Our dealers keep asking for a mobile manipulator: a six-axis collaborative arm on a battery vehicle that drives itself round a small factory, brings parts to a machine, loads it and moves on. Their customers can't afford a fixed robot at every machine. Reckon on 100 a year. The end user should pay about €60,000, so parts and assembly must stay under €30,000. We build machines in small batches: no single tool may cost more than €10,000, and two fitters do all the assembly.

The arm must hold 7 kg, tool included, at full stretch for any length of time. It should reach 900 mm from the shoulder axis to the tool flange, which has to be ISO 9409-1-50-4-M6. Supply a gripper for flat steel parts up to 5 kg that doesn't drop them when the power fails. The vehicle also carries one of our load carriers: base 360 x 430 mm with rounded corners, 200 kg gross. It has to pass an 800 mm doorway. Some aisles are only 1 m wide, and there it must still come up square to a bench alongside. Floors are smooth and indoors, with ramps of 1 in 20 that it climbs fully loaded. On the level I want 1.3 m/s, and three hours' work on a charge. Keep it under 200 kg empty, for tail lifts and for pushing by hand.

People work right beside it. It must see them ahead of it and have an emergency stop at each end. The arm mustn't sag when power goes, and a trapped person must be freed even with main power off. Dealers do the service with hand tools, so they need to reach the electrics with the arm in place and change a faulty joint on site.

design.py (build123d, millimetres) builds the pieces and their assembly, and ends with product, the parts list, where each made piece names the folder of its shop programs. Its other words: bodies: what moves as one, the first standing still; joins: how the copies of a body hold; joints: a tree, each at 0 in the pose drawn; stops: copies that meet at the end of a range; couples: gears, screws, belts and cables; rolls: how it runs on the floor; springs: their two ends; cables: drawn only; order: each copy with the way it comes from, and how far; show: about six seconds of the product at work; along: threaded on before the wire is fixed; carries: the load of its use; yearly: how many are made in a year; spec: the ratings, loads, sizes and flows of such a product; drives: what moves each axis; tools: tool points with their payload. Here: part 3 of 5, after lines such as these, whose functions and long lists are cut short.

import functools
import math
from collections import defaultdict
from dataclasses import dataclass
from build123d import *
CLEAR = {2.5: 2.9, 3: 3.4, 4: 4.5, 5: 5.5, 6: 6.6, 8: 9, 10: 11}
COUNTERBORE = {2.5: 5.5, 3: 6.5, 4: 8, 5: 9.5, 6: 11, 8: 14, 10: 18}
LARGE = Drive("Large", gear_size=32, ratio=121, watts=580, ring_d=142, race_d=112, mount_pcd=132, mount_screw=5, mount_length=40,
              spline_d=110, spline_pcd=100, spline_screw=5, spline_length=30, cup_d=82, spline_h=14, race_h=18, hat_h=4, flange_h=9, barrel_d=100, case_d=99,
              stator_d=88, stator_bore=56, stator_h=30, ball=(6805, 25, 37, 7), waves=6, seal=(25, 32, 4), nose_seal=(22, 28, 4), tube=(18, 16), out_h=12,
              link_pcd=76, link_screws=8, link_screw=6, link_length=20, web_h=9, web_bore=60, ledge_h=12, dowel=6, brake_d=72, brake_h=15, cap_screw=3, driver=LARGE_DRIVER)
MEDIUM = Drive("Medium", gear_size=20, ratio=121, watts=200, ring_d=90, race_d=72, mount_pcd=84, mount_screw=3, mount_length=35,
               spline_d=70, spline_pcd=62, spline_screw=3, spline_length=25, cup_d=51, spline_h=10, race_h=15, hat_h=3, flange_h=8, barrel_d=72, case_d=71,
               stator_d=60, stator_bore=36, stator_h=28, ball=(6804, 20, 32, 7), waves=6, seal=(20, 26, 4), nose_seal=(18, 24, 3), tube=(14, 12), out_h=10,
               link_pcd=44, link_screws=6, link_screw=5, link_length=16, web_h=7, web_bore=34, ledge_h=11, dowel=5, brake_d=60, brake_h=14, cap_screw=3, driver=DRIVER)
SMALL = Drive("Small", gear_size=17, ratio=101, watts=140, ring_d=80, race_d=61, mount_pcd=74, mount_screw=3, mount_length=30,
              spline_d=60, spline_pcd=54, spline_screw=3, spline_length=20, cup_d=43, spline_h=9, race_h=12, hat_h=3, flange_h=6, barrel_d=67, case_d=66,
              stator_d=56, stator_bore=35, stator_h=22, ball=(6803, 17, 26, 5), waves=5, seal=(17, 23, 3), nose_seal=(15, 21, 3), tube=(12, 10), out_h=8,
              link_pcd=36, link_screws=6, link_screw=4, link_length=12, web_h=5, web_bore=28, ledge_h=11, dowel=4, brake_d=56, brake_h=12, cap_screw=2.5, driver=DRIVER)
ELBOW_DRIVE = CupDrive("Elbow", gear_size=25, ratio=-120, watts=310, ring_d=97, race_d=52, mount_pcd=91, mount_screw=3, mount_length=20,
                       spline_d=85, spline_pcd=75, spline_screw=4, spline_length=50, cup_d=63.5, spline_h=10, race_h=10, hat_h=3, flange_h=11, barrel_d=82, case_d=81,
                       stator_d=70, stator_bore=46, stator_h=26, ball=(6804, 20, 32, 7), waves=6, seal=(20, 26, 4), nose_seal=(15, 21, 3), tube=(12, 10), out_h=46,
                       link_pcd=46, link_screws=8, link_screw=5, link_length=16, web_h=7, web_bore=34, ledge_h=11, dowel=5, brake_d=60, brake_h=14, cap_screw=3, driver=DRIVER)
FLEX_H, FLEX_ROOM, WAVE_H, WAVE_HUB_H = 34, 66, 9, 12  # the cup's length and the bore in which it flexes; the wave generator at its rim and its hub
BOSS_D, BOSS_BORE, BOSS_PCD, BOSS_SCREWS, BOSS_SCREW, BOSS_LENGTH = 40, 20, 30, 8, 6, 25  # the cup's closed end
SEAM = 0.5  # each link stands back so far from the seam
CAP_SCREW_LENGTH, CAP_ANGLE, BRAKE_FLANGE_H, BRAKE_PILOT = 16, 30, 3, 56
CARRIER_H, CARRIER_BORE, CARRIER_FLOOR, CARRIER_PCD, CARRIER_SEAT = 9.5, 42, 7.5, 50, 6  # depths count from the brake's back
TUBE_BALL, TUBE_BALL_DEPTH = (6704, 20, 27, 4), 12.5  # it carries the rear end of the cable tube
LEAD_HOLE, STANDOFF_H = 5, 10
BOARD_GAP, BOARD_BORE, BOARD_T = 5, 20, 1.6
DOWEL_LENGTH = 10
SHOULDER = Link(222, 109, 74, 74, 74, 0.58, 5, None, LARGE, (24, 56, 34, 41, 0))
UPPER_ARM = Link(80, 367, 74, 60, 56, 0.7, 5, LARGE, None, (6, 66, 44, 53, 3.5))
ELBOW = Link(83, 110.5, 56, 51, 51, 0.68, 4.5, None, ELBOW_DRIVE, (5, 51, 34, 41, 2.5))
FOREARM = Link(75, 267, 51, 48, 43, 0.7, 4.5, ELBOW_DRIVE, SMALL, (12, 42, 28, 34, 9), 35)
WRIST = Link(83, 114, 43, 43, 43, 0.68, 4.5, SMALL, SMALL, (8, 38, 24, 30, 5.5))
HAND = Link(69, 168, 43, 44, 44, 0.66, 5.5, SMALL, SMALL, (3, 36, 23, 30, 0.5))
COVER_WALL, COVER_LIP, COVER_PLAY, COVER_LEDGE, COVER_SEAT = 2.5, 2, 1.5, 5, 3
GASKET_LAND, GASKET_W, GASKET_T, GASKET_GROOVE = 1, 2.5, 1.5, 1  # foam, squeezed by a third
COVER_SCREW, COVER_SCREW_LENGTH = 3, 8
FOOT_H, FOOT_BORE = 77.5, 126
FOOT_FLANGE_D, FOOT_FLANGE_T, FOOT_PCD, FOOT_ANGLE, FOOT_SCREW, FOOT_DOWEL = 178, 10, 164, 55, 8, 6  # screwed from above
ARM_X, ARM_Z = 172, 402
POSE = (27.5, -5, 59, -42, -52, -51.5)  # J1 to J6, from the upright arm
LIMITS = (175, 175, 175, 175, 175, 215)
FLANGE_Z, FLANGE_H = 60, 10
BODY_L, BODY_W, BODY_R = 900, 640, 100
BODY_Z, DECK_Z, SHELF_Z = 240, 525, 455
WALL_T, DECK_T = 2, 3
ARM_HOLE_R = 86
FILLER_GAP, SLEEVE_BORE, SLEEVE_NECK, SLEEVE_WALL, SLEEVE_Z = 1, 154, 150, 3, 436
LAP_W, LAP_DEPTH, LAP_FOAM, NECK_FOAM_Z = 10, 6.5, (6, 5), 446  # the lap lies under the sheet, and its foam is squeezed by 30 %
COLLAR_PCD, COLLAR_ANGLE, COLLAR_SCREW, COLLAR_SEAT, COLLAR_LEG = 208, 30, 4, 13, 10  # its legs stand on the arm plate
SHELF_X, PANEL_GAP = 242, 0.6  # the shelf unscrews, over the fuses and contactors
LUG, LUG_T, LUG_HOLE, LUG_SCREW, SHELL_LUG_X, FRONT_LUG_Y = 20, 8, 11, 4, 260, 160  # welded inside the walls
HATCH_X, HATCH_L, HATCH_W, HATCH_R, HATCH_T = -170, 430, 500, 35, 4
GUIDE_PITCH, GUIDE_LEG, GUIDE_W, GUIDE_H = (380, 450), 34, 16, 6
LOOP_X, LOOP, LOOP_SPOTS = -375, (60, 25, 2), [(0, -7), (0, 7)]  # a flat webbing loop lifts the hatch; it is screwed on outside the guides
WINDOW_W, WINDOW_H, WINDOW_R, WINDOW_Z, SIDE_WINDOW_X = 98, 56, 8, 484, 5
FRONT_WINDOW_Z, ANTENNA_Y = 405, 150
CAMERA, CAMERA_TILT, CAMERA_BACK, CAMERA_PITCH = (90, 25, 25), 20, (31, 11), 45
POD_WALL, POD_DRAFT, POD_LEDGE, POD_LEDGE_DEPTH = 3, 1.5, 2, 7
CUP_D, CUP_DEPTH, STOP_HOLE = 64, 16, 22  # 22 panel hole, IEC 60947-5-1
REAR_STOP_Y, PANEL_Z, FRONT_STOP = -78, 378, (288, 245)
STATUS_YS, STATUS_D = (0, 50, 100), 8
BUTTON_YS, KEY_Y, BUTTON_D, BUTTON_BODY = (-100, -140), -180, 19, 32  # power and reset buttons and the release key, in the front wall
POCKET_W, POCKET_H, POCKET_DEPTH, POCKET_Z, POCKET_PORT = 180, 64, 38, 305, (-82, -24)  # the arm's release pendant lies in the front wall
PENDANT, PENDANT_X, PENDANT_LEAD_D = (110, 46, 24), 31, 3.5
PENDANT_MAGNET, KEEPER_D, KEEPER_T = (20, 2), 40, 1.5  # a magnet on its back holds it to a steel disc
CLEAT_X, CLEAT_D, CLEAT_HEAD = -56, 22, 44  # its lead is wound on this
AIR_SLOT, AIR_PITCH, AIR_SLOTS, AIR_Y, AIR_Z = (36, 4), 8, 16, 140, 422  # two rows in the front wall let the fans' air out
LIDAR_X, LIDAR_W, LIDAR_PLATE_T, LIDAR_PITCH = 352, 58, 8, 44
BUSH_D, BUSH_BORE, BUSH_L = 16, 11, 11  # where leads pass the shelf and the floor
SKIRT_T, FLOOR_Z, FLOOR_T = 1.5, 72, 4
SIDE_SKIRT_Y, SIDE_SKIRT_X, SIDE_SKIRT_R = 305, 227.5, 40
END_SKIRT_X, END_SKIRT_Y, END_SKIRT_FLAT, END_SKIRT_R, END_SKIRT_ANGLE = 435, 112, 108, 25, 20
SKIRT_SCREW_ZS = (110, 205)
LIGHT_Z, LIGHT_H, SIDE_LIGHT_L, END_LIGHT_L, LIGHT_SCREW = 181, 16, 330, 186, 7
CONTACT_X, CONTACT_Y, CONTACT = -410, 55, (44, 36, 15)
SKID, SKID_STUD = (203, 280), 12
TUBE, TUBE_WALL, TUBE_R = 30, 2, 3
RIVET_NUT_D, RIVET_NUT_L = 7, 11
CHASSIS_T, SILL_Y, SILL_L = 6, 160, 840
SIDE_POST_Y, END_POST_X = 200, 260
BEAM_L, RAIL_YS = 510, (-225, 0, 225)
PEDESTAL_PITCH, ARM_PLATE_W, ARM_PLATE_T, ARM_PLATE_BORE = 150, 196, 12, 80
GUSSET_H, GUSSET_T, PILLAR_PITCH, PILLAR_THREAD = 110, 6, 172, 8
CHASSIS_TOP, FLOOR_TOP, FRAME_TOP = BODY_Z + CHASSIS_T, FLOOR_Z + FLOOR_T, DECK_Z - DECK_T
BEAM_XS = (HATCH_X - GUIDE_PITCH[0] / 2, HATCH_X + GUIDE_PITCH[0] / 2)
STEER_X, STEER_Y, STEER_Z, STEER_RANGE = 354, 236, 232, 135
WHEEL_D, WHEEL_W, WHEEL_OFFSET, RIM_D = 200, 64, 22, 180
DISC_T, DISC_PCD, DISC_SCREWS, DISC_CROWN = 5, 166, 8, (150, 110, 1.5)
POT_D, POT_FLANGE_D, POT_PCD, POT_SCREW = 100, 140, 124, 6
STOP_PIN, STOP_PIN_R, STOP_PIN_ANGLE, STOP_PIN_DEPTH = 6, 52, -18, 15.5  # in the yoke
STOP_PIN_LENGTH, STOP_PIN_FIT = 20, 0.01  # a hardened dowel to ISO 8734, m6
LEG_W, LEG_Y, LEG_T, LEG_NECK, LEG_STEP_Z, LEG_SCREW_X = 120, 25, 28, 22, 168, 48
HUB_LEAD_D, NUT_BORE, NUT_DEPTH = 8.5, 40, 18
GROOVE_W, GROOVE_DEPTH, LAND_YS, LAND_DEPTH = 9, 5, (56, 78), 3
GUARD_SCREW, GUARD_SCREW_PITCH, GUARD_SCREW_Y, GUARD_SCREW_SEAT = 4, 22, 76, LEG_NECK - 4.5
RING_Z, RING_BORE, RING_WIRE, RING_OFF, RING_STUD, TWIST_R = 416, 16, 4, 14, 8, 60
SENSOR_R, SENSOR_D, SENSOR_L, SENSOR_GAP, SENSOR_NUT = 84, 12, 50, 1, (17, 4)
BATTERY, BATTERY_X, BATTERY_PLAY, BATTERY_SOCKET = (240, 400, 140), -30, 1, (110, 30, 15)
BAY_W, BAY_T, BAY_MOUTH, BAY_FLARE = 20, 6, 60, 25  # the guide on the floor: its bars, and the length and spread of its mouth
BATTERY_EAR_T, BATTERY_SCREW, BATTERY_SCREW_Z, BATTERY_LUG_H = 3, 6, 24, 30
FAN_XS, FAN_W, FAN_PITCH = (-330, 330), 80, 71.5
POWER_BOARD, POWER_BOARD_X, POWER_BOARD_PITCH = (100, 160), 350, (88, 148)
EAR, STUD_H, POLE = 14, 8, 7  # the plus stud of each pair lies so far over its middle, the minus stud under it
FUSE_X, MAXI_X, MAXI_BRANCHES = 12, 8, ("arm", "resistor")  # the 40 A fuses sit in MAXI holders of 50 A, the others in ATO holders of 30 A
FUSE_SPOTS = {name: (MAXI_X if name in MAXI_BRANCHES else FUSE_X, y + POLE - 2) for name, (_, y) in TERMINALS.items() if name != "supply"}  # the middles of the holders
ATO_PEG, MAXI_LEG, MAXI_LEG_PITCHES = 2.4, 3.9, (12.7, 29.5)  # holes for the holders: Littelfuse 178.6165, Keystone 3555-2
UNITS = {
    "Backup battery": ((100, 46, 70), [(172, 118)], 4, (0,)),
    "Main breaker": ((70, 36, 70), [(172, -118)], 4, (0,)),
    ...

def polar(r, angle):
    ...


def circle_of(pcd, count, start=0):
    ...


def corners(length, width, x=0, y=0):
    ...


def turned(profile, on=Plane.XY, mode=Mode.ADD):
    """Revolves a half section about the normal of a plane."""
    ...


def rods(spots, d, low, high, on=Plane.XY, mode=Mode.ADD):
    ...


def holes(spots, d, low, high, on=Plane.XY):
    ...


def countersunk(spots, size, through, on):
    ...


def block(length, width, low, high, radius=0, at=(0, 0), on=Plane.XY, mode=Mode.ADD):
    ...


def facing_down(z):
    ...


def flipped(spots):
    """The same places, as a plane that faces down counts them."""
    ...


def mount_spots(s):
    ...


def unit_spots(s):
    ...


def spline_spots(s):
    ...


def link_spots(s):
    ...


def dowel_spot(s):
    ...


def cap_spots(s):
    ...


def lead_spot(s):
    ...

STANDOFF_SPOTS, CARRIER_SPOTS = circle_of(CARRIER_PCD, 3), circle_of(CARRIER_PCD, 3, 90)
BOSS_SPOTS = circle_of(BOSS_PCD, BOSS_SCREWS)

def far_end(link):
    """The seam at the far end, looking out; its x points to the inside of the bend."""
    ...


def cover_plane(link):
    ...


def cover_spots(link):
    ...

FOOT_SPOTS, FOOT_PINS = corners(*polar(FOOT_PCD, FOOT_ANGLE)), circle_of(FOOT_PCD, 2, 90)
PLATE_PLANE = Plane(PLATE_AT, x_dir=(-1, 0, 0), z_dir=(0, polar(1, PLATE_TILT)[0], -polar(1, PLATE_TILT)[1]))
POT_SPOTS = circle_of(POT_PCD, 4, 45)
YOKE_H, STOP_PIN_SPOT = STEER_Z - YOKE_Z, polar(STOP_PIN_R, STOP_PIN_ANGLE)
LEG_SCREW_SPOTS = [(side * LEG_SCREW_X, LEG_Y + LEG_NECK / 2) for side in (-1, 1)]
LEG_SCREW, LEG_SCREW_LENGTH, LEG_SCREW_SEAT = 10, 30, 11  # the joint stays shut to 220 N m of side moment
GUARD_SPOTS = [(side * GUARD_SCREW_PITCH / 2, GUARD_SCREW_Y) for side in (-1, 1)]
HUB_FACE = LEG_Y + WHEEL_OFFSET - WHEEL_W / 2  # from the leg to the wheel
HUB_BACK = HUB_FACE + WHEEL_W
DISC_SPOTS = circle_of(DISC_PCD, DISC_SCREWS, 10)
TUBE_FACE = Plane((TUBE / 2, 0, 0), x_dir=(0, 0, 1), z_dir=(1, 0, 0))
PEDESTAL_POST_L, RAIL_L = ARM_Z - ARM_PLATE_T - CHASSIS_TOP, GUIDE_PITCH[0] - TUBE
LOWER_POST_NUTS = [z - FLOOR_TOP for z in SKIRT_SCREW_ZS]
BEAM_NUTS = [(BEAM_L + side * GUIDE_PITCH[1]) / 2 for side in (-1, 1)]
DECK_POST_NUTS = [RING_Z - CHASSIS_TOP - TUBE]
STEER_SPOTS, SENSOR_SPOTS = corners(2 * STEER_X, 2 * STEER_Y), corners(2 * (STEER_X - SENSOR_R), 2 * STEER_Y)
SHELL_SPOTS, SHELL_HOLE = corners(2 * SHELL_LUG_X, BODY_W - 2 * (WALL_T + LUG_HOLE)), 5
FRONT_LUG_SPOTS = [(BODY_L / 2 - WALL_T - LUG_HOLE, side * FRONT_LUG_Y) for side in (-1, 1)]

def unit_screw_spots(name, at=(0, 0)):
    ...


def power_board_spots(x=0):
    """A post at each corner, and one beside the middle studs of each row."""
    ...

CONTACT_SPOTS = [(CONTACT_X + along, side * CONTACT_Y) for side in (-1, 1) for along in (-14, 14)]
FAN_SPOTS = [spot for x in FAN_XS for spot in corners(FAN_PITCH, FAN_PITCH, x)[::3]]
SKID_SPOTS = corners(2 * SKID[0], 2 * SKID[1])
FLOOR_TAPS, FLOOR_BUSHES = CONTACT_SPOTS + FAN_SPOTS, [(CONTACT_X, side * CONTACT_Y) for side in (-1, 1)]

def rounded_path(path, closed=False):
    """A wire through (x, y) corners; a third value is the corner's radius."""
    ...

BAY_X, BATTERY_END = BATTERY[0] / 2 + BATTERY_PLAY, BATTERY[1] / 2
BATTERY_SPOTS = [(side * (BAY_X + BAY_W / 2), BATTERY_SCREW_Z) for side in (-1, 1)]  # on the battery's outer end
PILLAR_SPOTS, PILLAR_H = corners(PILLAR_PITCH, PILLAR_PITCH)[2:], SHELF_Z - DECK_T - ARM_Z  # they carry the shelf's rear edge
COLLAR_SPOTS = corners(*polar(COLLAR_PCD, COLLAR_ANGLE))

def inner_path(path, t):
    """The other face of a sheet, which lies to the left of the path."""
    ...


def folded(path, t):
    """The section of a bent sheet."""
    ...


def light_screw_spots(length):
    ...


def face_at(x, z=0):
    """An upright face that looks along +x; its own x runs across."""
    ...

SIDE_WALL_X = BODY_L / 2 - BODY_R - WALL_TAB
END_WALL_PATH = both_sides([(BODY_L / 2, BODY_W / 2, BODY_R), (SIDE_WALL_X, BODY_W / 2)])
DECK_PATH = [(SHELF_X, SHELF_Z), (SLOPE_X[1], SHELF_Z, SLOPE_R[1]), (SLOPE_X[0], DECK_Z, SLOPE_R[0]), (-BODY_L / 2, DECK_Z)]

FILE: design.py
def make_front_wall():
    with BuildPart() as wall:
        extrude(Plane.XY.offset(BODY_Z) * folded(END_WALL_PATH, WALL_T), SHELF_Z - DECK_T - BODY_Z, (0, 0, 1))
        face = face_at(BODY_L / 2)
        block(WINDOW_W, WINDOW_H, -3, 1, WINDOW_R, (0, FRONT_WINDOW_Z), face, Mode.SUBTRACT)
        block(POCKET_W, POCKET_H, -3, 1, WINDOW_R, (0, POCKET_Z), face, Mode.SUBTRACT)
        holes([(y, PANEL_Z) for y in (*BUTTON_YS, KEY_Y, ANTENNA_Y)], BUTTON_D + 0.4, -3, 1, face)
        with BuildSketch(face), Locations((-AIR_Y, AIR_Z), (AIR_Y, AIR_Z)), GridLocations(AIR_PITCH, 0, AIR_SLOTS, 1):
            SlotOverall(*AIR_SLOT, rotation=90)
        extrude(amount=-WALL_T, mode=Mode.SUBTRACT)
    return wall.part


def make_rear_wall():
    """Built looking along +x, like the front wall, and turned half round."""
    with BuildPart() as wall:
        extrude(Plane.XY.offset(BODY_Z) * folded(END_WALL_PATH, WALL_T), FRAME_TOP - BODY_Z, (0, 0, 1))
        face = face_at(BODY_L / 2)
        block(WINDOW_W, WINDOW_H, -3, 1, WINDOW_R, (0, WINDOW_Z), face, Mode.SUBTRACT)
        holes([(-REAR_STOP_Y, PANEL_Z)], CUP_D, -3, 1, face)
        holes([(-y, PANEL_Z) for y in STATUS_YS], STATUS_D + 0.4, -3, 1, face)
    return wall.part


def side_wall_outline():
    top, front = inner_path(DECK_PATH, DECK_T), SIDE_WALL_X - PANEL_GAP
    with BuildSketch() as outline:
        add(Face(rounded_path([(front, BODY_Z), (front, top[0][1]), *top[1:3], (-SIDE_WALL_X, top[3][1]), (-SIDE_WALL_X, BODY_Z)], closed=True)))
        with Locations((SIDE_WINDOW_X, WINDOW_Z)):
            RectangleRounded(WINDOW_W, WINDOW_H, WINDOW_R, mode=Mode.SUBTRACT)
    return outline.sketch


def make_side_wall():
    with BuildPart() as wall:
        extrude(side_wall_outline(), WALL_T, (0, 0, 1))
    return wall.part


def lug_outline():
    """About its screw; the wall lies toward +x."""
    with BuildSketch() as outline, Locations((LUG_HOLE - LUG / 2, 0)):
        RectangleRounded(LUG, LUG, 2)
    return outline.sketch


def make_shell_lug():
    with BuildPart() as lug:
        extrude(lug_outline(), LUG_T, (0, 0, 1))
        holes([(0, 0)], LUG_SCREW, 0, LUG_T)
    return lug.part


GUIDE_SPOTS = corners(*GUIDE_PITCH, HATCH_X)
SHELF_SPOTS = FRONT_LUG_SPOTS + [(ARM_X + x, y) for x, y in PILLAR_SPOTS]
LIDAR_SPOTS = corners(LIDAR_PITCH, LIDAR_PITCH)[::3]


def arm_hole(grow=0):
    """Round, but straight from the arm's axis to the deck's end, so that the shell draws off the arm."""
    with BuildSketch() as outline, Locations((ARM_X, 0)):
        Circle(ARM_HOLE_R + grow)
        Rectangle(SHELF_X + PANEL_GAP - ARM_X + grow, 2 * (ARM_HOLE_R + grow), align=(Align.MIN, Align.CENTER))
    return outline.sketch


def make_deck(opened=True):
    with BuildPart() as deck:
        extrude(Plane.XZ * folded(DECK_PATH, DECK_T), BODY_W / 2 + 1, both=True)
        block(BODY_L, BODY_W, 0, 2 * DECK_Z, BODY_R, mode=Mode.INTERSECT)
        if opened:
            extrude(arm_hole(), 2 * DECK_Z, (0, 0, 1), mode=Mode.SUBTRACT)
        for side in (-1, 1):  # service openings under the hatch
            block(RAIL_L - 10, RAIL_YS[2] - TUBE - 10, FRAME_TOP, DECK_Z, 20, (HATCH_X, side * RAIL_YS[2] / 2), mode=Mode.SUBTRACT)
        holes(GUIDE_SPOTS, CLEAR[5], FRAME_TOP, DECK_Z)
    return deck.part


COLLAR_SIDES = {"Left": 1, "Right": -1}


def under_deck(depth, grow):
    """On the left, all that lies deeper than `depth` under the top of deck and shelf, as far as `grow` beyond the edge of the arm's opening."""
    top = inner_path([(BODY_L / 2, SHELF_Z), *DECK_PATH[1:]], depth)
    with BuildPart() as room:
        extrude(Plane.XZ * Face(rounded_path([*top, (-BODY_L / 2, BODY_Z), (BODY_L / 2, BODY_Z)], closed=True)), BODY_W / 2, (0, 1, 0))
        extrude(arm_hole(grow), 2 * DECK_Z, (0, 0, 1), mode=Mode.INTERSECT)
    return room.part


def make_collar(side):
    """One half. What runs down its sleeve leaves over the neck, which is level with the shelf."""
    outside, knee, toe, top = SLEEVE_BORE / 2 + SLEEVE_WALL, FOOT_FLANGE_D / 2 + 2, (COLLAR_PCD + COLLAR_LEG) / 2, SHELF_Z - LAP_DEPTH - 1
    with BuildPart() as collar:
        rods([(ARM_X, 0)], 2 * outside, SLEEVE_Z, DECK_Z)
        for angle in (COLLAR_ANGLE, 180 - COLLAR_ANGLE):
            with BuildSketch(Plane((ARM_X, 0, 0), x_dir=(*polar(1, angle), 0), z_dir=(*polar(1, angle - 90), 0))):
                Polygon((knee, ARM_Z), (toe, ARM_Z), (toe, ARM_Z + COLLAR_SEAT), (knee + 7, ARM_Z + COLLAR_SEAT), (knee + 7, top), (outside - 2, top), (outside - 2, SLEEVE_Z),
                        (knee, SLEEVE_Z - 8), align=None)
            extrude(amount=COLLAR_LEG / 2, both=True)
        add(under_deck(LAP_DEPTH, COLLAR_PCD / 2), mode=Mode.INTERSECT)
        add(under_deck(LAP_DEPTH, LAP_W) - under_deck(LAP_DEPTH + SLEEVE_WALL, 2 * LAP_W))
        add(under_deck(0, -FILLER_GAP) - under_deck(LAP_DEPTH + 1, 0))
        holes([(ARM_X, 0)], SLEEVE_NECK, ARM_Z, SHELF_Z)
        holes([(ARM_X, 0)], SLEEVE_BORE, SHELF_Z, DECK_Z)
        holes([(ARM_X + x, y) for x, y in COLLAR_SPOTS], CLEAR[COLLAR_SCREW], ARM_Z, ARM_Z + COLLAR_SEAT)
        if side < 0:
            mirror(about=Plane.XZ, mode=Mode.REPLACE)
    return collar.part


def make_lap_gasket(side):
    width, t = LAP_FOAM
    with BuildPart() as gasket:
        add(under_deck(LAP_DEPTH - t, (LAP_W + width) / 2))
        add(under_deck(LAP_DEPTH, LAP_W), mode=Mode.SUBTRACT)
        extrude(arm_hole((LAP_W - width) / 2), 2 * DECK_Z, (0, 0, 1), mode=Mode.SUBTRACT)
        if side < 0:
            mirror(about=Plane.XZ, mode=Mode.REPLACE)
    return gasket.part


def make_neck_gasket():
    """Half a ring about the arm's axis, between the collar's neck and the foot."""
    with BuildPart() as gasket:
        with BuildSketch(Plane.XZ), Locations((SLEEVE_NECK / 2, 0)):
            Rectangle(GASKET_T, GASKET_W, align=(Align.MAX, Align.MIN))
        revolve(axis=Axis.Z, revolution_arc=180)
    return gasket.part


def shelf_outline():
    with BuildSketch() as outline:
        RectangleRounded(BODY_L, BODY_W, BODY_R)
        split(bisect_by=Plane.YZ.offset(SHELF_X + PANEL_GAP), keep=Keep.TOP)
        add(arm_hole(), mode=Mode.SUBTRACT)
        for spots, d in (([FRONT_STOP], CUP_D), ([(LIDAR_X + x, y) for x, y in LIDAR_SPOTS], CLEAR[4]), ([(LIDAR_X, 0)], BUSH_D)):
            with Locations(*spots):
                Circle(d / 2, mode=Mode.SUBTRACT)
    return outline.sketch


def make_shelf():
    with BuildPart() as shelf:
        extrude(shelf_outline(), DECK_T, (0, 0, 1))
        countersunk(SHELF_SPOTS, LUG_SCREW, DECK_T, Plane.XY.offset(DECK_T))
    return shelf.part


def hatch_outline():
    with BuildSketch() as outline:
        with Locations((HATCH_X, 0)):
            RectangleRounded(HATCH_L, HATCH_W, HATCH_R)
        with Locations(*GUIDE_SPOTS):
            Circle(CLEAR[5] / 2, mode=Mode.SUBTRACT)
    return outline.sketch


def make_hatch():
    with BuildPart() as hatch:
        extrude(hatch_outline(), HATCH_T, (0, 0, 1))
        holes([(LOOP_X + x, y) for x, y in LOOP_SPOTS], 3, 0, HATCH_T)
    return hatch.part


def guide_outline():
    with BuildSketch() as outline:
        with Locations((-GUIDE_W / 2, -GUIDE_W / 2)):
            Rectangle(GUIDE_LEG + GUIDE_W / 2, GUIDE_W, align=Align.MIN)
            Rectangle(GUIDE_W, GUIDE_LEG + GUIDE_W / 2, align=Align.MIN)
        fillet(outline.vertices(), GUIDE_W / 2 - 1)
    return outline.sketch


def make_corner_guide():
    """A low angle that locates a load on the hatch; its legs point along +x and +y."""
    with BuildPart() as guide:
        extrude(guide_outline(), GUIDE_H, (0, 0, 1))
        countersunk([(0, 0)], 5, GUIDE_H, Plane.XY.offset(GUIDE_H))
    return guide.part


def make_lift_loop():
    """Doubled webbing, lying flat; its free end reaches out over the deck, toward -x."""
    length, width, t = LOOP
    with BuildPart() as loop:
        block(length, width, 0, t, 2, (7 - length / 2, 0))
        holes(LOOP_SPOTS, CLEAR[3], 0, t)
    return loop.part


# The face on which a camera sits in its pod: x runs along the wall, y is up, and z = 0 is the wall's inside
CAMERA_SEAT = Plane((0, CAMERA_BACK[1], -CAMERA_BACK[0]), x_dir=(1, 0, 0), z_dir=(0, -polar(1, CAMERA_TILT)[1], polar(1, CAMERA_TILT)[0]))
CAMERA_SPOTS, CAMERA_PORT, PORT_D = circle_of(CAMERA_PITCH, 2), (36, 0), 12


def recess(wall):
    """The drafted recess of a camera, with the ledge inside its mouth, grown by `wall`."""
    outline = lambda grow: RectangleRounded(WINDOW_W + 2 * grow, WINDOW_H + 2 * grow, WINDOW_R + grow)
    with BuildPart() as room:
        with BuildSketch():
            outline(wall - POD_LEDGE)
        extrude(amount=-60, taper=POD_DRAFT)
        split(bisect_by=CAMERA_SEAT.offset(-wall), keep=Keep.TOP)
        fillet(min(room.faces(), key=lambda f: f.normal_at().dot(CAMERA_SEAT.z_dir)).edges(), 1.5 + wall)
        with BuildSketch():
            outline(wall)
        extrude(amount=-POD_LEDGE_DEPTH - wall, taper=POD_DRAFT)
    return room.part


def make_camera_pod(drilled=True):
    with BuildPart() as pod:
        add(recess(POD_WALL))
        block(WINDOW_W + 16, WINDOW_H + 16, -POD_WALL, 0, WINDOW_R + 8)
        add(recess(0), mode=Mode.SUBTRACT)
        if drilled:
            holes(CAMERA_SPOTS, CLEAR[3], -POD_WALL, 0, CAMERA_SEAT)
            holes([CAMERA_PORT], PORT_D, -POD_WALL, 0, CAMERA_SEAT)
    return pod.part


def make_depth_camera():
    with BuildPart() as camera:
        block(CAMERA[0], CAMERA[1], 0, CAMERA[2], CAMERA[1])
        fillet(camera.faces().sort_by(Axis.Z)[-1].edges(), 2)
        holes([(x, 0) for x in (-32, -17, 4, 32)], 9, CAMERA[2] - 1, CAMERA[2])
        holes(CAMERA_SPOTS, 3, 0, 5)
    return camera.part


def stop_cup_profile():
    outside, low = CUP_D + 2 * POD_WALL, -CUP_DEPTH - POD_WALL
    return [(STOP_HOLE + 0.4, low), (outside, low, 1), (outside, -POD_WALL), (CUP_D + 14, -POD_WALL), (CUP_D + 14, 0), (CUP_D, 0), (CUP_D, -CUP_DEPTH, 2), (STOP_HOLE + 0.4, -CUP_DEPTH)]


def make_stop_cup():
    with BuildPart() as cup:
        turned(stop_cup_profile())
    return cup.part


STOP_BODY = 34


def make_stop_button():
    """z = 0 is the face that bears on the panel."""
    with BuildPart() as button:
        turned([(0, -STOP_BODY), (20, -STOP_BODY), (20, -14), (STOP_HOLE, -14), (STOP_HOLE, 0), (30, 0), (30, 8), (22, 8), (22, 14), (44, 16), (44, 27), (0, 27)])
        fillet(button.faces().sort_by(Axis.Z)[-1].edges(), 7)
    return button.part


def make_status_lamp():
    with BuildPart() as lamp:
        turned([(0, -18), (STATUS_D, -18), (STATUS_D, 0), (10, 0), (10, 1, 0.5), (0, 1)])
    return lamp.part


def make_push_button():
    with BuildPart() as button:
        turned([(0, -BUTTON_BODY), (16, -BUTTON_BODY), (16, -14), (BUTTON_D, -14), (BUTTON_D, 0), (22, 0), (22, 1.5, 1), (16, 1.5), (16, 1), (0, 1)])
    return button.part


def make_key_switch():
    """Without its key."""
    with BuildPart() as switch:
        turned([(0, -BUTTON_BODY), (16, -BUTTON_BODY), (16, -14), (BUTTON_D, -14), (BUTTON_D, 0), (22, 0), (22, 3, 1), (0, 3)])
        block(2, 8, -5, 3, mode=Mode.SUBTRACT)
    return switch.part


def make_pendant_pocket():
    """As for a camera's pod, x runs along the wall, y is up, and z = 0 is the wall's inside."""
    back, cleat = -POCKET_DEPTH - POD_WALL, [(CLEAT_X, 0)]
    with BuildPart() as pocket:
        block(POCKET_W + 2 * POD_WALL, POCKET_H + 2 * POD_WALL, back, 0, WINDOW_R + POD_WALL)
        block(POCKET_W + 16, POCKET_H + 16, -POD_WALL, 0, WINDOW_R + 8)
        block(POCKET_W, POCKET_H, -POCKET_DEPTH, 0, WINDOW_R, mode=Mode.SUBTRACT)
        rods(cleat, CLEAT_D, -POCKET_DEPTH, 0)
        rods(cleat, CLEAT_HEAD, -POD_WALL, 0)
        holes(cleat, CLEAT_D - 2 * POD_WALL, back, -POD_WALL)
        holes([POCKET_PORT], LEAD_HOLE, back, -POCKET_DEPTH)
    return pocket.part


def make_keeper():
    with BuildPart() as keeper:
        turned([(0, 0), (KEEPER_D, 0), (KEEPER_D, KEEPER_T, 0.3), (0, KEEPER_T)])
    return keeper.part


def make_pendant_magnet():
    diameter, thick = PENDANT_MAGNET
    with BuildPart() as magnet:
        turned([(0, 0), (diameter, 0, 0.15), (diameter, thick, 0.15), (0, thick)])
    return magnet.part


def make_pendant():
    """It lies on its back, with the selector's knob and the enabling switch on its face."""
    length, width, high = PENDANT
    with BuildPart() as pendant:
        block(length, width, 0, high, 10)
        fillet(pendant.faces().sort_by(Axis.Z)[-1].edges(), 4)
        rods([(length / 4, 0)], 24, high, high + 9)
        block(36, 18, high, high + 5, 4, (-length / 6, 0))
    return pendant.part


def make_antenna():
    with BuildPart() as antenna:
        turned([(0, -14), (BUTTON_D, -14), (BUTTON_D, 0), (46, 0), (44, 14), (0, 14)])
        fillet(antenna.faces().sort_by(Axis.Z)[-1].edges(), 6)
    return antenna.part


def lidar_plate_outline():
    with BuildSketch() as outline:
        RectangleRounded(LIDAR_W + 4, LIDAR_W + 4, 4)
        Circle(BUSH_D / 2, mode=Mode.SUBTRACT)
    return outline.sketch


def make_lidar_plate():
    with BuildPart() as plate:
        extrude(lidar_plate_outline(), LIDAR_PLATE_T, (0, 0, 1))
        holes(LIDAR_SPOTS, CLEAR[4], 0, LIDAR_PLATE_T)
    return plate.part


def make_lidar():
    with BuildPart() as lidar:
        block(LIDAR_W, LIDAR_W, 0, 8, 3)
        turned([(0, 8), (44, 8), (36, 50, 2), (0, 50)])
        holes(LIDAR_SPOTS, 4, 0, 7)
    return lidar.part


# ================================================================ Electrics
def make_unit(name):
    """A bought unit in a flanged case, with cooling fins if it is large; its plugs and controls are left off"""
    (length, width, height), _, size, _ = UNITS[name]
    with BuildPart() as unit:
        block(length, width, 0, height, 4)
        block(length + 2 * EAR, width, 0, 3, 4)
        holes(unit_screw_spots(name), CLEAR[size], 0, 3)
        if length >= 120:
            with Locations((0, 0, height)), GridLocations(0, 10, 1, width // 20):
                Box(length - 50, 5, 16, mode=Mode.SUBTRACT)
    return unit.part


def make_battery():
    """Its outer end, toward -y, has two ears, the handle and the socket."""
    end = Plane.XZ.offset(BATTERY_END)
    with BuildPart() as battery:
        block(BATTERY[0], BATTERY[1], 0, BATTERY[2], 8)
        block(2 * (BAY_X + BAY_W), 20, 0, BATTERY_EAR_T, 4, (0, BATTERY_SCREW_Z), end)
        holes(BATTERY_SPOTS, CLEAR[BATTERY_SCREW], 0, BATTERY_EAR_T, end)
        grip = BATTERY[2] - 30
        block(140, 100, grip, grip + 12, 14, (0, -BATTERY_END))
        block(116, 38, grip, grip + 12, 4, (0, -BATTERY_END - 19), mode=Mode.SUBTRACT)
        block(BATTERY_SOCKET[0], BATTERY_SOCKET[1], 0, BATTERY_SOCKET[2], 3, (0, BATTERY[2] / 2), end)
    return battery.part


def make_fan():
    with BuildPart() as fan:
        block(FAN_W, FAN_W, 0, 25, 4)
        holes([(0, 0)], FAN_W - 4, 0, 25)
        rods([(0, 0)], 30, 0, 24)
        with Locations((0, 0, 12)), PolarLocations(FAN_W / 2 - 14, 7):
            Box(26, 16, 1.2, rotation=(40, 0, 0))
        holes(corners(FAN_PITCH, FAN_PITCH), CLEAR[4], 0, 25)
    return fan.part


def make_charge_contact():
    with BuildPart() as contact:
        block(CONTACT[0], CONTACT[1], -CONTACT[2], 0, 3)
        holes(circle_of(28, 2), CLEAR[4], -CONTACT[2], 0)
        holes(circle_of(28, 2), COUNTERBORE[4], -CONTACT[2], -8)
    return contact.part


def make_skid():
    with BuildPart() as skid:
        turned([(0, -8), (24, -8, 2), (24, 0), (6, 0), (6, SKID_STUD), (0, SKID_STUD)])
    return skid.part


def make_power_board():
    with BuildPart() as board:
        block(*POWER_BOARD, 0, BOARD_T, 4)
        holes(power_board_spots(), 3.2, 0, BOARD_T)
        holes([spot for name, spot in FUSE_SPOTS.items() if name not in MAXI_BRANCHES], ATO_PEG, 0, BOARD_T)
        holes([(MAXI_X + side * pitch / 2, FUSE_SPOTS[name][1]) for name in MAXI_BRANCHES for pitch in MAXI_LEG_PITCHES for side in (-1, 1)], MAXI_LEG, 0, BOARD_T)
    return board.part


# ================================================================ Where everything stands
PLACES, BODIES, JOINS, JOINTS, COUPLES, DRIVES = defaultdict(list), defaultdict(list, base=[]), [], [], [], []
END_STOPS, SPRINGS = [], []
X, Y, Z = Vector(1, 0, 0), Vector(0, 1, 0), Vector(0, 0, 1)
WORLD = Location()
SCREW_NAMES = {"ISO4762": "Cap screw", "ISO7380": "Button screw", "ISO10642": "Sunk screw"}
SCREWS = {}


def point(at, *p):
    return (at * Pos(*p)).position


def way(at, direction=Z):
    return point(at, direction) - at.position


def listed(v):
    return [round(c, 5) for c in v]


def place(piece, at, body="base"):
    PLACES[piece].append(at)
    BODIES[body].append(f"{piece}-{len(PLACES[piece])}")
    return BODIES[body][-1]


def put(copies, direction=None, travel=None):
    step = {"put": [copies] if isinstance(copies, str) else copies}
    return step if direction is None else {**step, "from": listed(direction), "travel": travel}


def group(name, steps, direction, travel):
    return [{"group": name, "steps": steps}, put("@" + name, direction, travel)]


def screwed(size, length, at, spots, body="base", standard="ISO4762", clear=10):
    """Screws whose heads bear on the plane `at`, and the step that puts them in."""
    piece = f"{SCREW_NAMES[standard]} M{size}x{length}"
    SCREWS[piece] = (standard, size, length)
    return put([place(piece, at * Pos(*spot), body) for spot in spots], way(at), length + clear)


def up(z):
    return Pos(0, 0, z)


def down(z):
    return facing_down(z).location


def joined(how, first, *others):
    JOINS.extend([first, other, how] for other in others)


CARTRIDGES = {}


def cartridge(joint, s, at, angle, fixed, output, speed, rated, peak):
    """Places one joint drive, whose output stands at `angle`, and gives the steps that build it and screw it into its seat."""
    out, rotor, front, back, on_board = at * Rot(0, 0, angle), f"{joint} rotor", way(at), at * up(s.z_brake), at * down(s.z_board)
    part = lambda name, body, where=at: place(f"{s.name} {name}", where, body)
    housing, stator, cap, spring, brake = (part(name, fixed) for name in ("housing", "stator", "rear cap", "wave spring", "brake"))
    seal, nose_seal, bush = part("shaft seal", fixed, at * up(s.z_seal)), part("nose seal", output, out * down(s.z_nose)), part("lead bush", fixed, at * Pos(*lead_spot(s)))
    shaft, magnets, disc, motor_ring, generator = (part(name, rotor) for name in ("rotor shaft", "rotor", "brake disc", "motor encoder", "wave generator"))
    balls = [[part("bearing inner ring", rotor, at * up(z)), part("bearing outer ring", fixed, at * up(z))] for z in (s.z_ball, s.z_rear_ball)]
    stands, turns = ("circular spline", "flexspline") if s is ELBOW_DRIVE else ("flexspline", "circular spline")
    fixed_spline, outer_race = part(stands, fixed), part("outer race", fixed)
    spline, inner_race, flange, tube, liner, output_ring = (part(name, output, out) for name in (turns, "inner race", "output flange", "cable tube", "liner", "output encoder"))
    dowel = place(f"Dowel {s.dowel}x{DOWEL_LENGTH}", out * Pos(*dowel_spot(s), s.out_h - DOWEL_LENGTH / 2), output)
    carrier, head, board = place(s.driver.carrier, back, fixed), part("read head", fixed, back), place(s.driver.name, on_board, fixed)
    tube_ball = [place(f"Tube bearing {ring} ring", back * up(-TUBE_BALL_DEPTH), body) for ring, body in (("inner", output), ("outer", fixed))]
    standoffs = [place("Short standoff", back * Pos(*spot) * down(-CARRIER_H), fixed) for spot in STANDOFF_SPOTS]
    pads = [place("Gap pad", on_board, fixed)] if s is LARGE else []
    joined("glue", housing, stator)
    joined("press", housing, seal)
    joined("press", cap, bush)
    joined("glue", cap, balls[1][1])
    joined("glue", shaft, magnets, motor_ring)
    joined("press", shaft, balls[0][0], balls[1][0], disc, generator)
    joined("glue", tube, flange, liner, output_ring)
    joined("press", flange, dowel)
    joined("press", output_ring, tube_ball[0])
    joined("glue", carrier, head, tube_ball[1], *pads)
    JOINTS.append({"name": rotor, "type": "hinge", "on": fixed, "moves": rotor, "at": listed(point(at, 0, 0, s.z_stator)), "axis": listed(front)})
    COUPLES.append({"follows": rotor, "drive": joint, "ratio": s.ratio, "between": [generator, spline], "unit": True})
    DRIVES.append({"joint": joint, "by": [stator, magnets], "rated": rated, "peak": peak, "speed": speed, "brake": True})
    CARTRIDGES[joint] = (s, at, fixed, output)
    if s is ELBOW_DRIVE:
        case, bearing_cap, hub = part("gear case", fixed), part("bearing cap", fixed), part("output hub", output, out)
        joined("glue", bearing_cap, outer_race, case)  # retaining compound; two screws clock the case while it sets
        joined("glue", hub, inner_race)
        joined("press", hub, nose_seal)
        gear_head = [put(bearing_cap), put([outer_race, inner_race], -front, 15), put(case, -front, 10), *group(f"{joint} hub", [put(hub), put(nose_seal, front, 15)], -front, 45),
                     *group(f"{joint} output", [put(flange), put(tube, -front, 20), put(liner, front, 150), put(dowel, front, 10)], front, 150), put(spline, -front, 40),
                     screwed(BOSS_SCREW, BOSS_LENGTH, out * down(s.z_cup - s.hat_h), flipped(BOSS_SPOTS), output, clear=FLEX_H)]
        gear = [put(generator, front, 45), put(fixed_spline, front, 45), *group(f"{joint} gear head", gear_head, front, 130),
                screwed(s.spline_screw, s.spline_length, at * up(s.z_spline_head), spline_spots(s), fixed, clear=15)]
    else:
        joined("press", flange, nose_seal)
        gear = [put([fixed_spline, outer_race, inner_race, spline, generator], front, 45),
                screwed(s.mount_screw, s.z_race - s.z_seat - 1, at * up(s.z_race), unit_spots(s), fixed, clear=20),
                *group(f"{joint} output", [put(flange), put(nose_seal, -front, 10), put(tube, -front, 20), put(liner, front, 135), put(dowel, front, 10)], front, 130),
                screwed(s.spline_screw, s.spline_length, out * up(s.z_spline_head), spline_spots(s), output, clear=15)]
    steps = [put(housing), put(seal, front, 10), put(spring, -front, 55), put(stator, -front, 45),
             *group(rotor, [put(shaft), put(magnets, -front, 70), put(balls[0], front, 60), *group(f"{joint} cap", [put(cap), put(balls[1], -front, 15)], -front, 35)], -front, 100),
             put(bush, -front, 12), put([brake, disc], -front, 30),
             screwed(s.cap_screw, CAP_SCREW_LENGTH, at * down(s.z_cap - BRAKE_FLANGE_H), flipped(cap_spots(s)), fixed, clear=20),
             put(motor_ring, -front, 12), *gear, put(output_ring, -front, 15),
             *group(f"{joint} carrier", [put(carrier), put(head, front, 12), put(standoffs, -front, 10), *[put(pad, -front, 10) for pad in pads]], -front, 20),
             screwed(3, 12, back * down(-CARRIER_SEAT), flipped(CARRIER_SPOTS), fixed), put(tube_ball, -front, 10), put(board, -front, 10),
             screwed(3, 5, on_board * up(BOARD_T), STANDOFF_SPOTS, fixed, "ISO7380")]
    return group(f"{joint} drive", steps, front, 130) + [screwed(s.mount_screw, s.mount_length, at * up(s.z_mount), mount_spots(s), fixed, clear=25)]


def hinge(name, on, moves, at, limits=None, sign=1):
    JOINTS.append({"name": name, "type": "hinge", "on": on, "moves": moves, "at": listed(at.position), "axis": listed(way(at) * sign), **({"range": limits} if limits else {})})


def hung(name, s, at, body, steps, first, clear):
    """The steps that seal a link and screw it onto a drive's output."""
    seal = place(f"{s.name} seam seal", at, body)
    joined("press", first, seal)
    return group(name, steps + [put(seal, -way(at), 8)], way(at), 25) + [screwed(s.link_screw, s.link_length, at * up(s.z_web), link_spots(s), body, clear=clear)]


def covered(name, link, at, body):
    on = at * cover_plane(link).location
    cover, gasket = place(f"{name} cover", at, body), place(f"{name} gasket", at, body)
    joined("glue", cover, gasket)
    return [*group(f"{name} lid", [put(cover), put(gasket, -way(on), 8)], way(on), 10), screwed(COVER_SCREW, COVER_SCREW_LENGTH, on * up(COVER_SEAT), cover_spots(link), body, clear=25)]


# ---------------------------------------------------------------- Frame
BAY_MOUTH_AT = Pos(BATTERY_X, 0, FLOOR_TOP) * Plane.XZ.offset(BATTERY_END).location

def frame_steps():
    chassis, floor = place("Chassis plate", up(BODY_Z)), place("Floor plate", up(FLOOR_Z))
    inset = SKIRT_T + TUBE / 2
    lower = [place("Lower post", Pos(x, y, FLOOR_TOP) * Rot(0, 0, 180 * (x < 0))) for x, y in corners(2 * (SIDE_SKIRT_X - inset), 2 * SIDE_POST_Y)]
    lower += [place("Lower post", Pos(x, y, FLOOR_TOP) * Rot(0, 0, math.copysign(90, y))) for x, y in corners(2 * END_POST_X, 2 * (END_SKIRT_Y - inset))]
    along_x = lambda x, y, z: Plane((x, y, z), x_dir=Z, z_dir=X).location
    sills = [place("Sill", along_x(-SILL_L / 2, side * SILL_Y, CHASSIS_TOP + TUBE / 2)) for side in (-1, 1)]
    legs = [place("Pedestal post", Pos(x, y, CHASSIS_TOP)) for x, y in corners(PEDESTAL_PITCH, PEDESTAL_PITCH, ARM_X)]
    plate = place("Arm plate", Pos(ARM_X, 0, ARM_Z - ARM_PLATE_T))
    posts = [place("Deck post", Pos(x, y, CHASSIS_TOP + TUBE) * Rot(0, 0, math.copysign(90, -y) * (x > HATCH_X))) for x, y in corners(GUIDE_PITCH[0], 2 * SILL_Y, HATCH_X)]
    beams = [place("Deck beam", Plane((x, -BEAM_L / 2, FRAME_TOP - TUBE / 2), x_dir=Z, z_dir=Y).location) for x in BEAM_XS]
    rails = [place("Deck rail", along_x(BEAM_XS[0] + TUBE / 2, y, FRAME_TOP - TUBE / 2)) for y in RAIL_YS]
    gussets = [place("Gusset", Plane((x, y + math.copysign(TUBE / 2, y), CHASSIS_TOP), x_dir=Y * y, z_dir=X * y).location * up(-GUSSET_T / 2)) for x, y in corners(PEDESTAL_PITCH, PEDESTAL_PITCH, ARM_X)]
    joined("weld", chassis, *lower, *sills, *legs, *gussets)  # short MAG fillets; the chassis is clamped to a flat table, and its four wheel seats are set level within 0.3
    for leg, gusset in zip(legs, gussets):
        joined("weld", leg, gusset)
    guide = place("Battery guide", Pos(BATTERY_X, 0, FLOOR_TOP))
    lugs = [place("Battery lug", BAY_MOUTH_AT * Pos(*spot, -BAY_T)) for spot in BATTERY_SPOTS]
    joined("weld", floor, *lower, guide)
    joined("weld", guide, *lugs)
    joined("weld", plate, *legs)
    for k in range(2):
        joined("weld", sills[k], *posts[k::2], *gussets[k::2])
        joined("weld", beams[k], *posts[2 * k:2 * k + 2], *rails)
    pins = [place(f"Dowel {FOOT_DOWEL}x{DOWEL_LENGTH}", Pos(ARM_X + x, y, ARM_Z - DOWEL_LENGTH / 2)) for x, y in FOOT_PINS]
    joined("press", plate, *pins)
    nuts = []
    for piece, places in (("Lower post", LOWER_POST_NUTS), ("Deck beam", BEAM_NUTS), ("Deck post", DECK_POST_NUTS)):
        for k, at in enumerate(PLACES[piece], 1):
            face = at * TUBE_FACE.location
            nuts.append(put([place("Rivet nut", face * Pos(along, 0)) for along in places], way(face), RIVET_NUT_L + 2))
            joined("crimp", f"{piece}-{k}", *nuts[-1]["put"])
    bushes = [place("Cable bush", Pos(*spot, FLOOR_Z)) for spot in FLOOR_BUSHES]
    joined("press", floor, *bushes)
    return [put(chassis), put(lower, -Z, 20), *group("floor", [put(floor), put(guide, Z, 10), put(lugs, Z, 10)], -Z, 50), put(sills, Z, 20), put(legs, Z, 20), put(gussets, Z, 150),
            put(plate, Z, 20), put(posts, Z, 20), put(beams, Z, 20), put(rails, Z, 40), put(pins, Z, 10), *nuts, put(bushes, -Z, 15)]


def fitting_steps():
    """The rings for the hub motors' leads, and the four sensors, each set to its gap between two nuts."""
    rings = [at * TUBE_FACE.location * Pos(*DECK_POST_NUTS, 0) for at in PLACES["Deck post"]]
    steps = [put(place("Lead ring", at), way(at), RING_STUD + 5) for at in rings]
    at_height = lambda piece, z: [place(piece, Pos(*spot, z)) for spot in SENSOR_SPOTS]
    return steps + [put(at_height("Steering sensor", STEER_Z - SEAM + SENSOR_GAP), Z, 20), put(at_height("Sensor nut", CHASSIS_TOP), Z, SENSOR_L),
                    put(at_height("Sensor nut", BODY_Z - SENSOR_NUT[1]), -Z, 15)]


# ---------------------------------------------------------------- Battery, electrics and skirts
POWER_BOARD_Z = CHASSIS_TOP + STANDOFF_H
LIGHTS = []


def electrics_steps():
    steps = [put(place("Battery", Pos(BATTERY_X, 0, FLOOR_TOP)), -Y, 560), screwed(BATTERY_SCREW, 12, BAY_MOUTH_AT * up(BATTERY_EAR_T), BATTERY_SPOTS)]
    for x in FAN_XS:
        steps.append(put(place("Fan", Pos(x, 0, FLOOR_TOP)), X * math.copysign(1, x), 160))
    steps += [screwed(4, 30, up(FLOOR_TOP + 25), FAN_SPOTS), put([place("Charge contact", Pos(*spot, FLOOR_Z)) for spot in FLOOR_BUSHES], -Z, 20),
              screwed(4, 12, down(FLOOR_Z - 8), flipped(CONTACT_SPOTS)), put([place("Skid", Pos(*spot, FLOOR_Z)) for spot in SKID_SPOTS], -Z, 18),
              put([place("Skid nut", Pos(*spot, FLOOR_TOP)) for spot in SKID_SPOTS], Z, 15)]
    for name, (size, places, screw, _) in UNITS.items():
        for x, y in places:
            copy, outward = place(name, Pos(x, y, CHASSIS_TOP)), Y * math.copysign(1, y)
            path = [Z * (TUBE + 8), outward * (BODY_W / 2 + size[1] - abs(y))] if y else [Z * 5, -X * (BODY_L / 2 + size[0] + x)]
            steps += [{"put": [copy], "path": [listed(move) for move in path]}, screwed(screw, 8, up(CHASSIS_TOP + 3), unit_screw_spots(name, (x, y)), clear=size[2] + 10)]
    spots = power_board_spots(POWER_BOARD_X)
    return steps + [put([place("Standoff", Pos(*spot, CHASSIS_TOP)) for spot in spots], Z, 15), put(place("Power board", Pos(POWER_BOARD_X, 0, POWER_BOARD_Z)), Z, 80),
                    screwed(3, 6, up(POWER_BOARD_Z + BOARD_T), spots, standard="ISO7380")]


def skirt_steps():
    steps = []
    for kind, angle in (("End", 0), ("Side", 90), ("End", 180), ("Side", 270)):
        face, light, post, half = (END_SKIRT_X, END_LIGHT_L, END_POST_X, END_SKIRT_Y) if kind == "End" else (SIDE_SKIRT_Y, SIDE_LIGHT_L, SIDE_POST_Y, SIDE_SKIRT_X)
        at = Rot(0, 0, angle)
        on = at * face_at(face, LIGHT_Z).location
        LIGHTS.append((on, light))
        steps += group(f"skirt {angle}", [put(place(f"{kind} skirt", at)), put(place(f"{kind} light bar", on), -way(on), 15), screwed(3, 8, on, light_screw_spots(light), standard="ISO7380")], way(on), 230)
        for side in (-1, 1):
            steps.append(screwed(5, 8, at * Plane((post, side * half, 0), x_dir=Z, z_dir=Y * side).location, [(z, 0) for z in SKIRT_SCREW_ZS], standard="ISO7380"))
    return steps


# ---------------------------------------------------------------- Wheel modules
MODULES = {f"{'front' if x > 0 else 'rear'} {'left' if y > 0 else 'right'}": Pos(x, y) * Rot(0, 0, 180 * (x > 0)) for x, y in STEER_SPOTS}
WHEELS = []


def module_steps(corner):
    at, steer, wheel = MODULES[corner] * down(STEER_Z), f"{corner} steer", f"{corner} wheel"
    axle = MODULES[corner] * Plane((0, LEG_Y, WHEEL_D / 2), x_dir=-X, z_dir=Y).location
    hinge(steer, "base", steer, at, [-STEER_RANGE, STEER_RANGE])
    hinge(wheel, steer, wheel, axle * up(-HUB_FACE - WHEEL_W / 2), sign=round(way(axle).Y))
    steps = group(f"{corner} steering", [put(place("Steering pot", at))] + cartridge(steer, MEDIUM, at, 0, "base", steer, 180, 50, 110), -Z, 130)
    steps.append(screwed(POT_SCREW, 12, at * up(-3.5), POT_SPOTS, standard="ISO7380"))
    yoke = place("Steering yoke", at, steer)
    plate, guard = place("Wheel leg", axle, steer), place("Lead guard", axle, steer)
    pin = place(f"Dowel {STOP_PIN}x{STOP_PIN_LENGTH}", at * Pos(*STOP_PIN_SPOT, SEAM + STOP_PIN_DEPTH - STOP_PIN_LENGTH), steer)
    joined("press", yoke, pin)
    leg = [put(yoke), put(pin, Z, STOP_PIN_LENGTH), put(plate, -Z, 20), screwed(LEG_SCREW, LEG_SCREW_LENGTH, at * down(LEG_SCREW_SEAT), LEG_SCREW_SPOTS, steer, clear=20)]
    steps += hung(f"{corner} leg", MEDIUM, at, steer, leg, yoke, 20)
    stator, rotor, tyre = place("Hub motor stator", axle, steer), place("Hub motor rotor", axle, wheel), place("Tyre", axle, wheel)
    face = axle * down(DISC_T - HUB_BACK)
    hub = [put([stator, rotor, tyre]), put(place("Wheel disc", face, wheel), way(face), 10), screwed(3, 12, face * up(DISC_T), flipped(DISC_SPOTS), wheel, "ISO10642")]
    cap = place("Axle cap", axle * up(LEG_T - 3), steer)
    joined("press", plate, cap)
    DRIVES.append({"joint": wheel, "by": [stator, rotor], "rated": 15, "peak": 40, "speed": 860, "brake": True})
    WHEELS.append([wheel, tyre])
    steps += group(f"{corner} hub", hub, -way(axle), 30) + [put(place("Axle nut", axle * up(LEG_T - NUT_DEPTH), steer), way(axle), 25), put(cap, way(axle), 10)]
    # The guard slides in from the side, over the lead in its groove
    return steps + [{"put": [guard], "path": [listed(way(axle) * (GROOVE_DEPTH - HUB_LEAD_D)), listed(way(axle, X) * WHEEL_D / 2)]},
                    screwed(GUARD_SCREW, 25, axle * up(GUARD_SCREW_SEAT), GUARD_SPOTS, steer)]


# ---------------------------------------------------------------- Body shell
def wall_at(x, y, z, outward):
    return Plane((x, y, z), x_dir=Z.cross(outward), z_dir=outward).location


WINDOWS = [wall_at(WALL_T - BODY_L / 2, 0, WINDOW_Z, -X), *(wall_at(SIDE_WINDOW_X, side * (BODY_W / 2 - WALL_T), WINDOW_Z, Y * side) for side in (-1, 1)),
           wall_at(BODY_L / 2 - WALL_T, 0, FRONT_WINDOW_Z, X)]
STOPS = [wall_at(WALL_T - BODY_L / 2, REAR_STOP_Y, PANEL_Z, -X), Pos(*FRONT_STOP, SHELF_Z - DECK_T)]
STATUS = [wall_at(-BODY_L / 2, y, PANEL_Z, -X) for y in STATUS_YS]
*BUTTONS, RELEASE_KEY, ANTENNA = (wall_at(BODY_L / 2, y, PANEL_Z, X) for y in (*BUTTON_YS, KEY_Y, ANTENNA_Y))
POCKET = wall_at(BODY_L / 2 - WALL_T, 0, POCKET_Z, X)


def stop_steps(at, wall):
    cup = place("Stop cup", at)
    joined("weld", wall, cup)  # TIG, round its flange
    return [put(cup, -way(at), 20), put(place("Stop button", at * up(-CUP_DEPTH)), way(at), 70), put(place("Stop nut", at * down(-CUP_DEPTH - POD_WALL)), -way(at), 40)]


def panel_steps(piece, nut, places):
    """Fittings that go through a wall from outside, with their nuts."""
    out = way(places[0])
    return [put([place(piece, at) for at in places], out, 40), put([place(nut, at * down(-WALL_T)) for at in places], -out, 36)]


def camera_steps(at, wall):
    pod, seat = place("Camera pod", at), at * CAMERA_SEAT.location
    joined("glue", wall, pod)
    return group(pod.lower(), [put(pod), put(place("Depth camera", seat), way(seat), 40), screwed(3, 6, seat * down(-POD_WALL), CAMERA_SPOTS, standard="ISO7380")], -way(at), 20)


def shell_steps():
    """Deck, sides and rear lift over the frame and draw off backward, with the arm in place."""
    deck, rear = place("Deck", WORLD), place("Rear wall", Rot(0, 0, 180))
    sides = [place("Side wall", Pos(0, y) * Plane.XZ.location) for y in (WALL_T - BODY_W / 2, BODY_W / 2)]
    feet = [place("Shell lug", Pos(x, y, CHASSIS_TOP) * Rot(0, 0, math.copysign(90, y))) for x, y in SHELL_SPOTS]
    joined("weld", deck, rear, *sides)  # TIG from inside, dressed before painting
    for k, side in enumerate(sides):
        joined("weld", side, rear, *feet[k::2])
    steps = [put(deck), put(rear, -Z, 20), put(sides, -Z, 300), put(feet, -Z, 20), *stop_steps(STOPS[0], rear), *panel_steps("Status lamp", "Lamp nut", STATUS)]
    steps += [step for at, wall in zip(WINDOWS, [rear, *sides]) for step in camera_steps(at, wall)]
    return [{"group": "shell", "steps": steps}, {"put": ["@shell"], "path": [listed(Z * 76), listed(-X * BODY_L)]},
            screwed(LUG_SCREW, 12, down(BODY_Z), flipped(SHELL_SPOTS), standard="ISO7380")]


def pendant_steps(wall):
    floor = POCKET * Pos(PENDANT_X, 0, -POCKET_DEPTH)
    pocket, keeper = place("Pendant pocket", POCKET), place("Pendant keeper", floor)
    magnet, pendant = place("Pendant magnet", floor * up(KEEPER_T)), place("Release pendant", floor * up(KEEPER_T + PENDANT_MAGNET[1]))
    bush = place("Small lead bush", POCKET * Pos(*POCKET_PORT, -POCKET_DEPTH - SMALL.z_rear - 2))
    joined("glue", pocket, wall, keeper)
    joined("press", pocket, bush)
    joined("glue", pendant, magnet)
    joined("magnet", keeper, magnet)
    return group("pocket", [put(pocket), put(keeper, X, 45), put(bush, -X, 10)], -X, 20) + group("pendant", [put(pendant), put(magnet, -X, 10)], X, 45)


def front_steps():
    front = place("Front wall", WORLD)
    lugs = [place("Shell lug", Pos(*spot, z)) for z in (CHASSIS_TOP, SHELF_Z - DECK_T - LUG_T) for spot in FRONT_LUG_SPOTS]
    joined("weld", front, *lugs)
    steps = [put(front), put(lugs, -X, 20), *camera_steps(WINDOWS[-1], front), *panel_steps("Push button", "Button nut", BUTTONS),
             *panel_steps("Key switch", "Button nut", [RELEASE_KEY]), *panel_steps("Antenna", "Button nut", [ANTENNA]), *pendant_steps(front)]
    return group("front", steps, X, 130) + [screwed(LUG_SCREW, 12, down(BODY_Z), flipped(FRONT_LUG_SPOTS), standard="ISO7380")]


def shelf_steps():
    """The shelf lifts and draws forward, with the arm in place."""
    shelf, bush = place("Shelf", up(SHELF_Z - DECK_T)), place("Cable bush", Pos(LIDAR_X, 0, SHELF_Z - DECK_T))
    joined("press", shelf, bush)
    steps = [put(shelf), *stop_steps(STOPS[1], shelf), put(bush, -Z, 15), put(place("Lidar plate", Pos(LIDAR_X, 0, SHELF_Z)), Z, 15),
             put(place("Lidar", Pos(LIDAR_X, 0, SHELF_Z + LIDAR_PLATE_T)), Z, 10), screwed(4, 16, Pos(LIDAR_X, 0) * down(SHELF_Z - DECK_T), flipped(LIDAR_SPOTS))]
    return [put([place("Shelf pillar", Pos(ARM_X + x, y, ARM_Z)) for x, y in PILLAR_SPOTS], Z, 60), {"group": "shelf", "steps": steps},
            {"put": ["@shelf"], "path": [listed(Z * 65), listed(X * 220)]}, screwed(LUG_SCREW, 10, up(SHELF_Z), SHELF_SPOTS, standard="ISO10642")]


def hatch_steps():
    top = DECK_Z + HATCH_T
    hatch = place("Hatch", up(DECK_Z))
    guides = [place("Corner guide", Pos(*spot, top) * Rot(0, 0, angle)) for spot, angle in zip(GUIDE_SPOTS, (0, 270, 90, 180))]
    joined("glue", hatch, *guides)
    steps = [put(hatch), put(guides, Z, 10), put(place("Lift loop", Pos(LOOP_X, 0, top)), Z, 10),
             screwed(3, 6, Pos(LOOP_X, 0, top + LOOP[2]), LOOP_SPOTS, standard="ISO7380")]
    return group("hatch", steps, Z, 20) + [screwed(5, 20, up(top + GUIDE_H), GUIDE_SPOTS, standard="ISO10642")]


# ---------------------------------------------------------------- Arm
ARM_BODIES = ("base", "shoulder", "upper arm", "forearm", "wrist", "hand", "tool")
# Degrees a second, and the lasting and peak N m to which each drive board limits its motor and reducer
# Where J4 stands still under more than its lasting limit, its drive board closes the brake
RATINGS = [(150, 120, 200), (150, 165, 200), (150, 87, 170), (180, 33, 70), (180, 33, 70), (180, 24, 70)]
OUTPUT_ANGLE = (POSE[0] - 90, 180 + POSE[1], 180 + POSE[2], POSE[3], 180 + POSE[4], POSE[5] + 90)
AT_SHOULDER = Pos(ARM_X, 0, ARM_Z + FOOT_H) * Rot(0, 0, OUTPUT_ANGLE[0])
next_link = lambda at, link, angle: at * far_end(link).location * Rot(0, 0, angle)
AT_UPPER_ARM = next_link(AT_SHOULDER, SHOULDER, OUTPUT_ANGLE[1])
AT_ELBOW = next_link(AT_UPPER_ARM, UPPER_ARM, 0)
AT_FOREARM = next_link(AT_ELBOW, ELBOW, OUTPUT_ANGLE[2])
AT_WRIST = next_link(AT_FOREARM, FOREARM, OUTPUT_ANGLE[3])
AT_HAND = next_link(AT_WRIST, WRIST, OUTPUT_ANGLE[4])
AT_HEAD = next_link(AT_HAND, HAND, OUTPUT_ANGLE[5])
AT_FLANGE = AT_HEAD * up(FLANGE_Z)
AT_PLATE = AT_FLANGE * PLATE_PLANE.location


def arm_joint(k, at, link):
    """Joint k + 1 at the far end of a link, and the steps that fit its drive."""
    name, seat = f"J{k + 1}", at * far_end(link).location
    hinge(name, ARM_BODIES[k], ARM_BODIES[k + 1], seat, [-LIMITS[k] - POSE[k], LIMITS[k] - POSE[k]])
    return cartridge(name, link.holds, seat, OUTPUT_ANGLE[k], ARM_BODIES[k], ARM_BODIES[k + 1], *RATINGS[k])


def arm_link(name, link, at, body):
    copy = place(name, at, body)
    return hung(body + " link", link.driven_by, at, body, [put(copy)], copy, link.rise + link.r_bend)


def collar_steps():
    steps = []
    for name, side in COLLAR_SIDES.items():
        half, lap = place(f"{name} collar", WORLD), place(f"{name} lap gasket", WORLD)
        neck = place("Neck gasket", Pos(ARM_X, 0, NECK_FOAM_Z) * Rot(0, 0, 180 * (side < 0)))
        joined("glue", half, lap, neck)
        steps += group(half.lower(), [put(half), put(lap, Z, 20), put(neck, -Y * side, 20)], Y * side, 110)
    return steps + [screwed(COLLAR_SCREW, 25, Pos(ARM_X, 0, ARM_Z + COLLAR_SEAT), COLLAR_SPOTS, clear=DECK_Z - ARM_Z)]
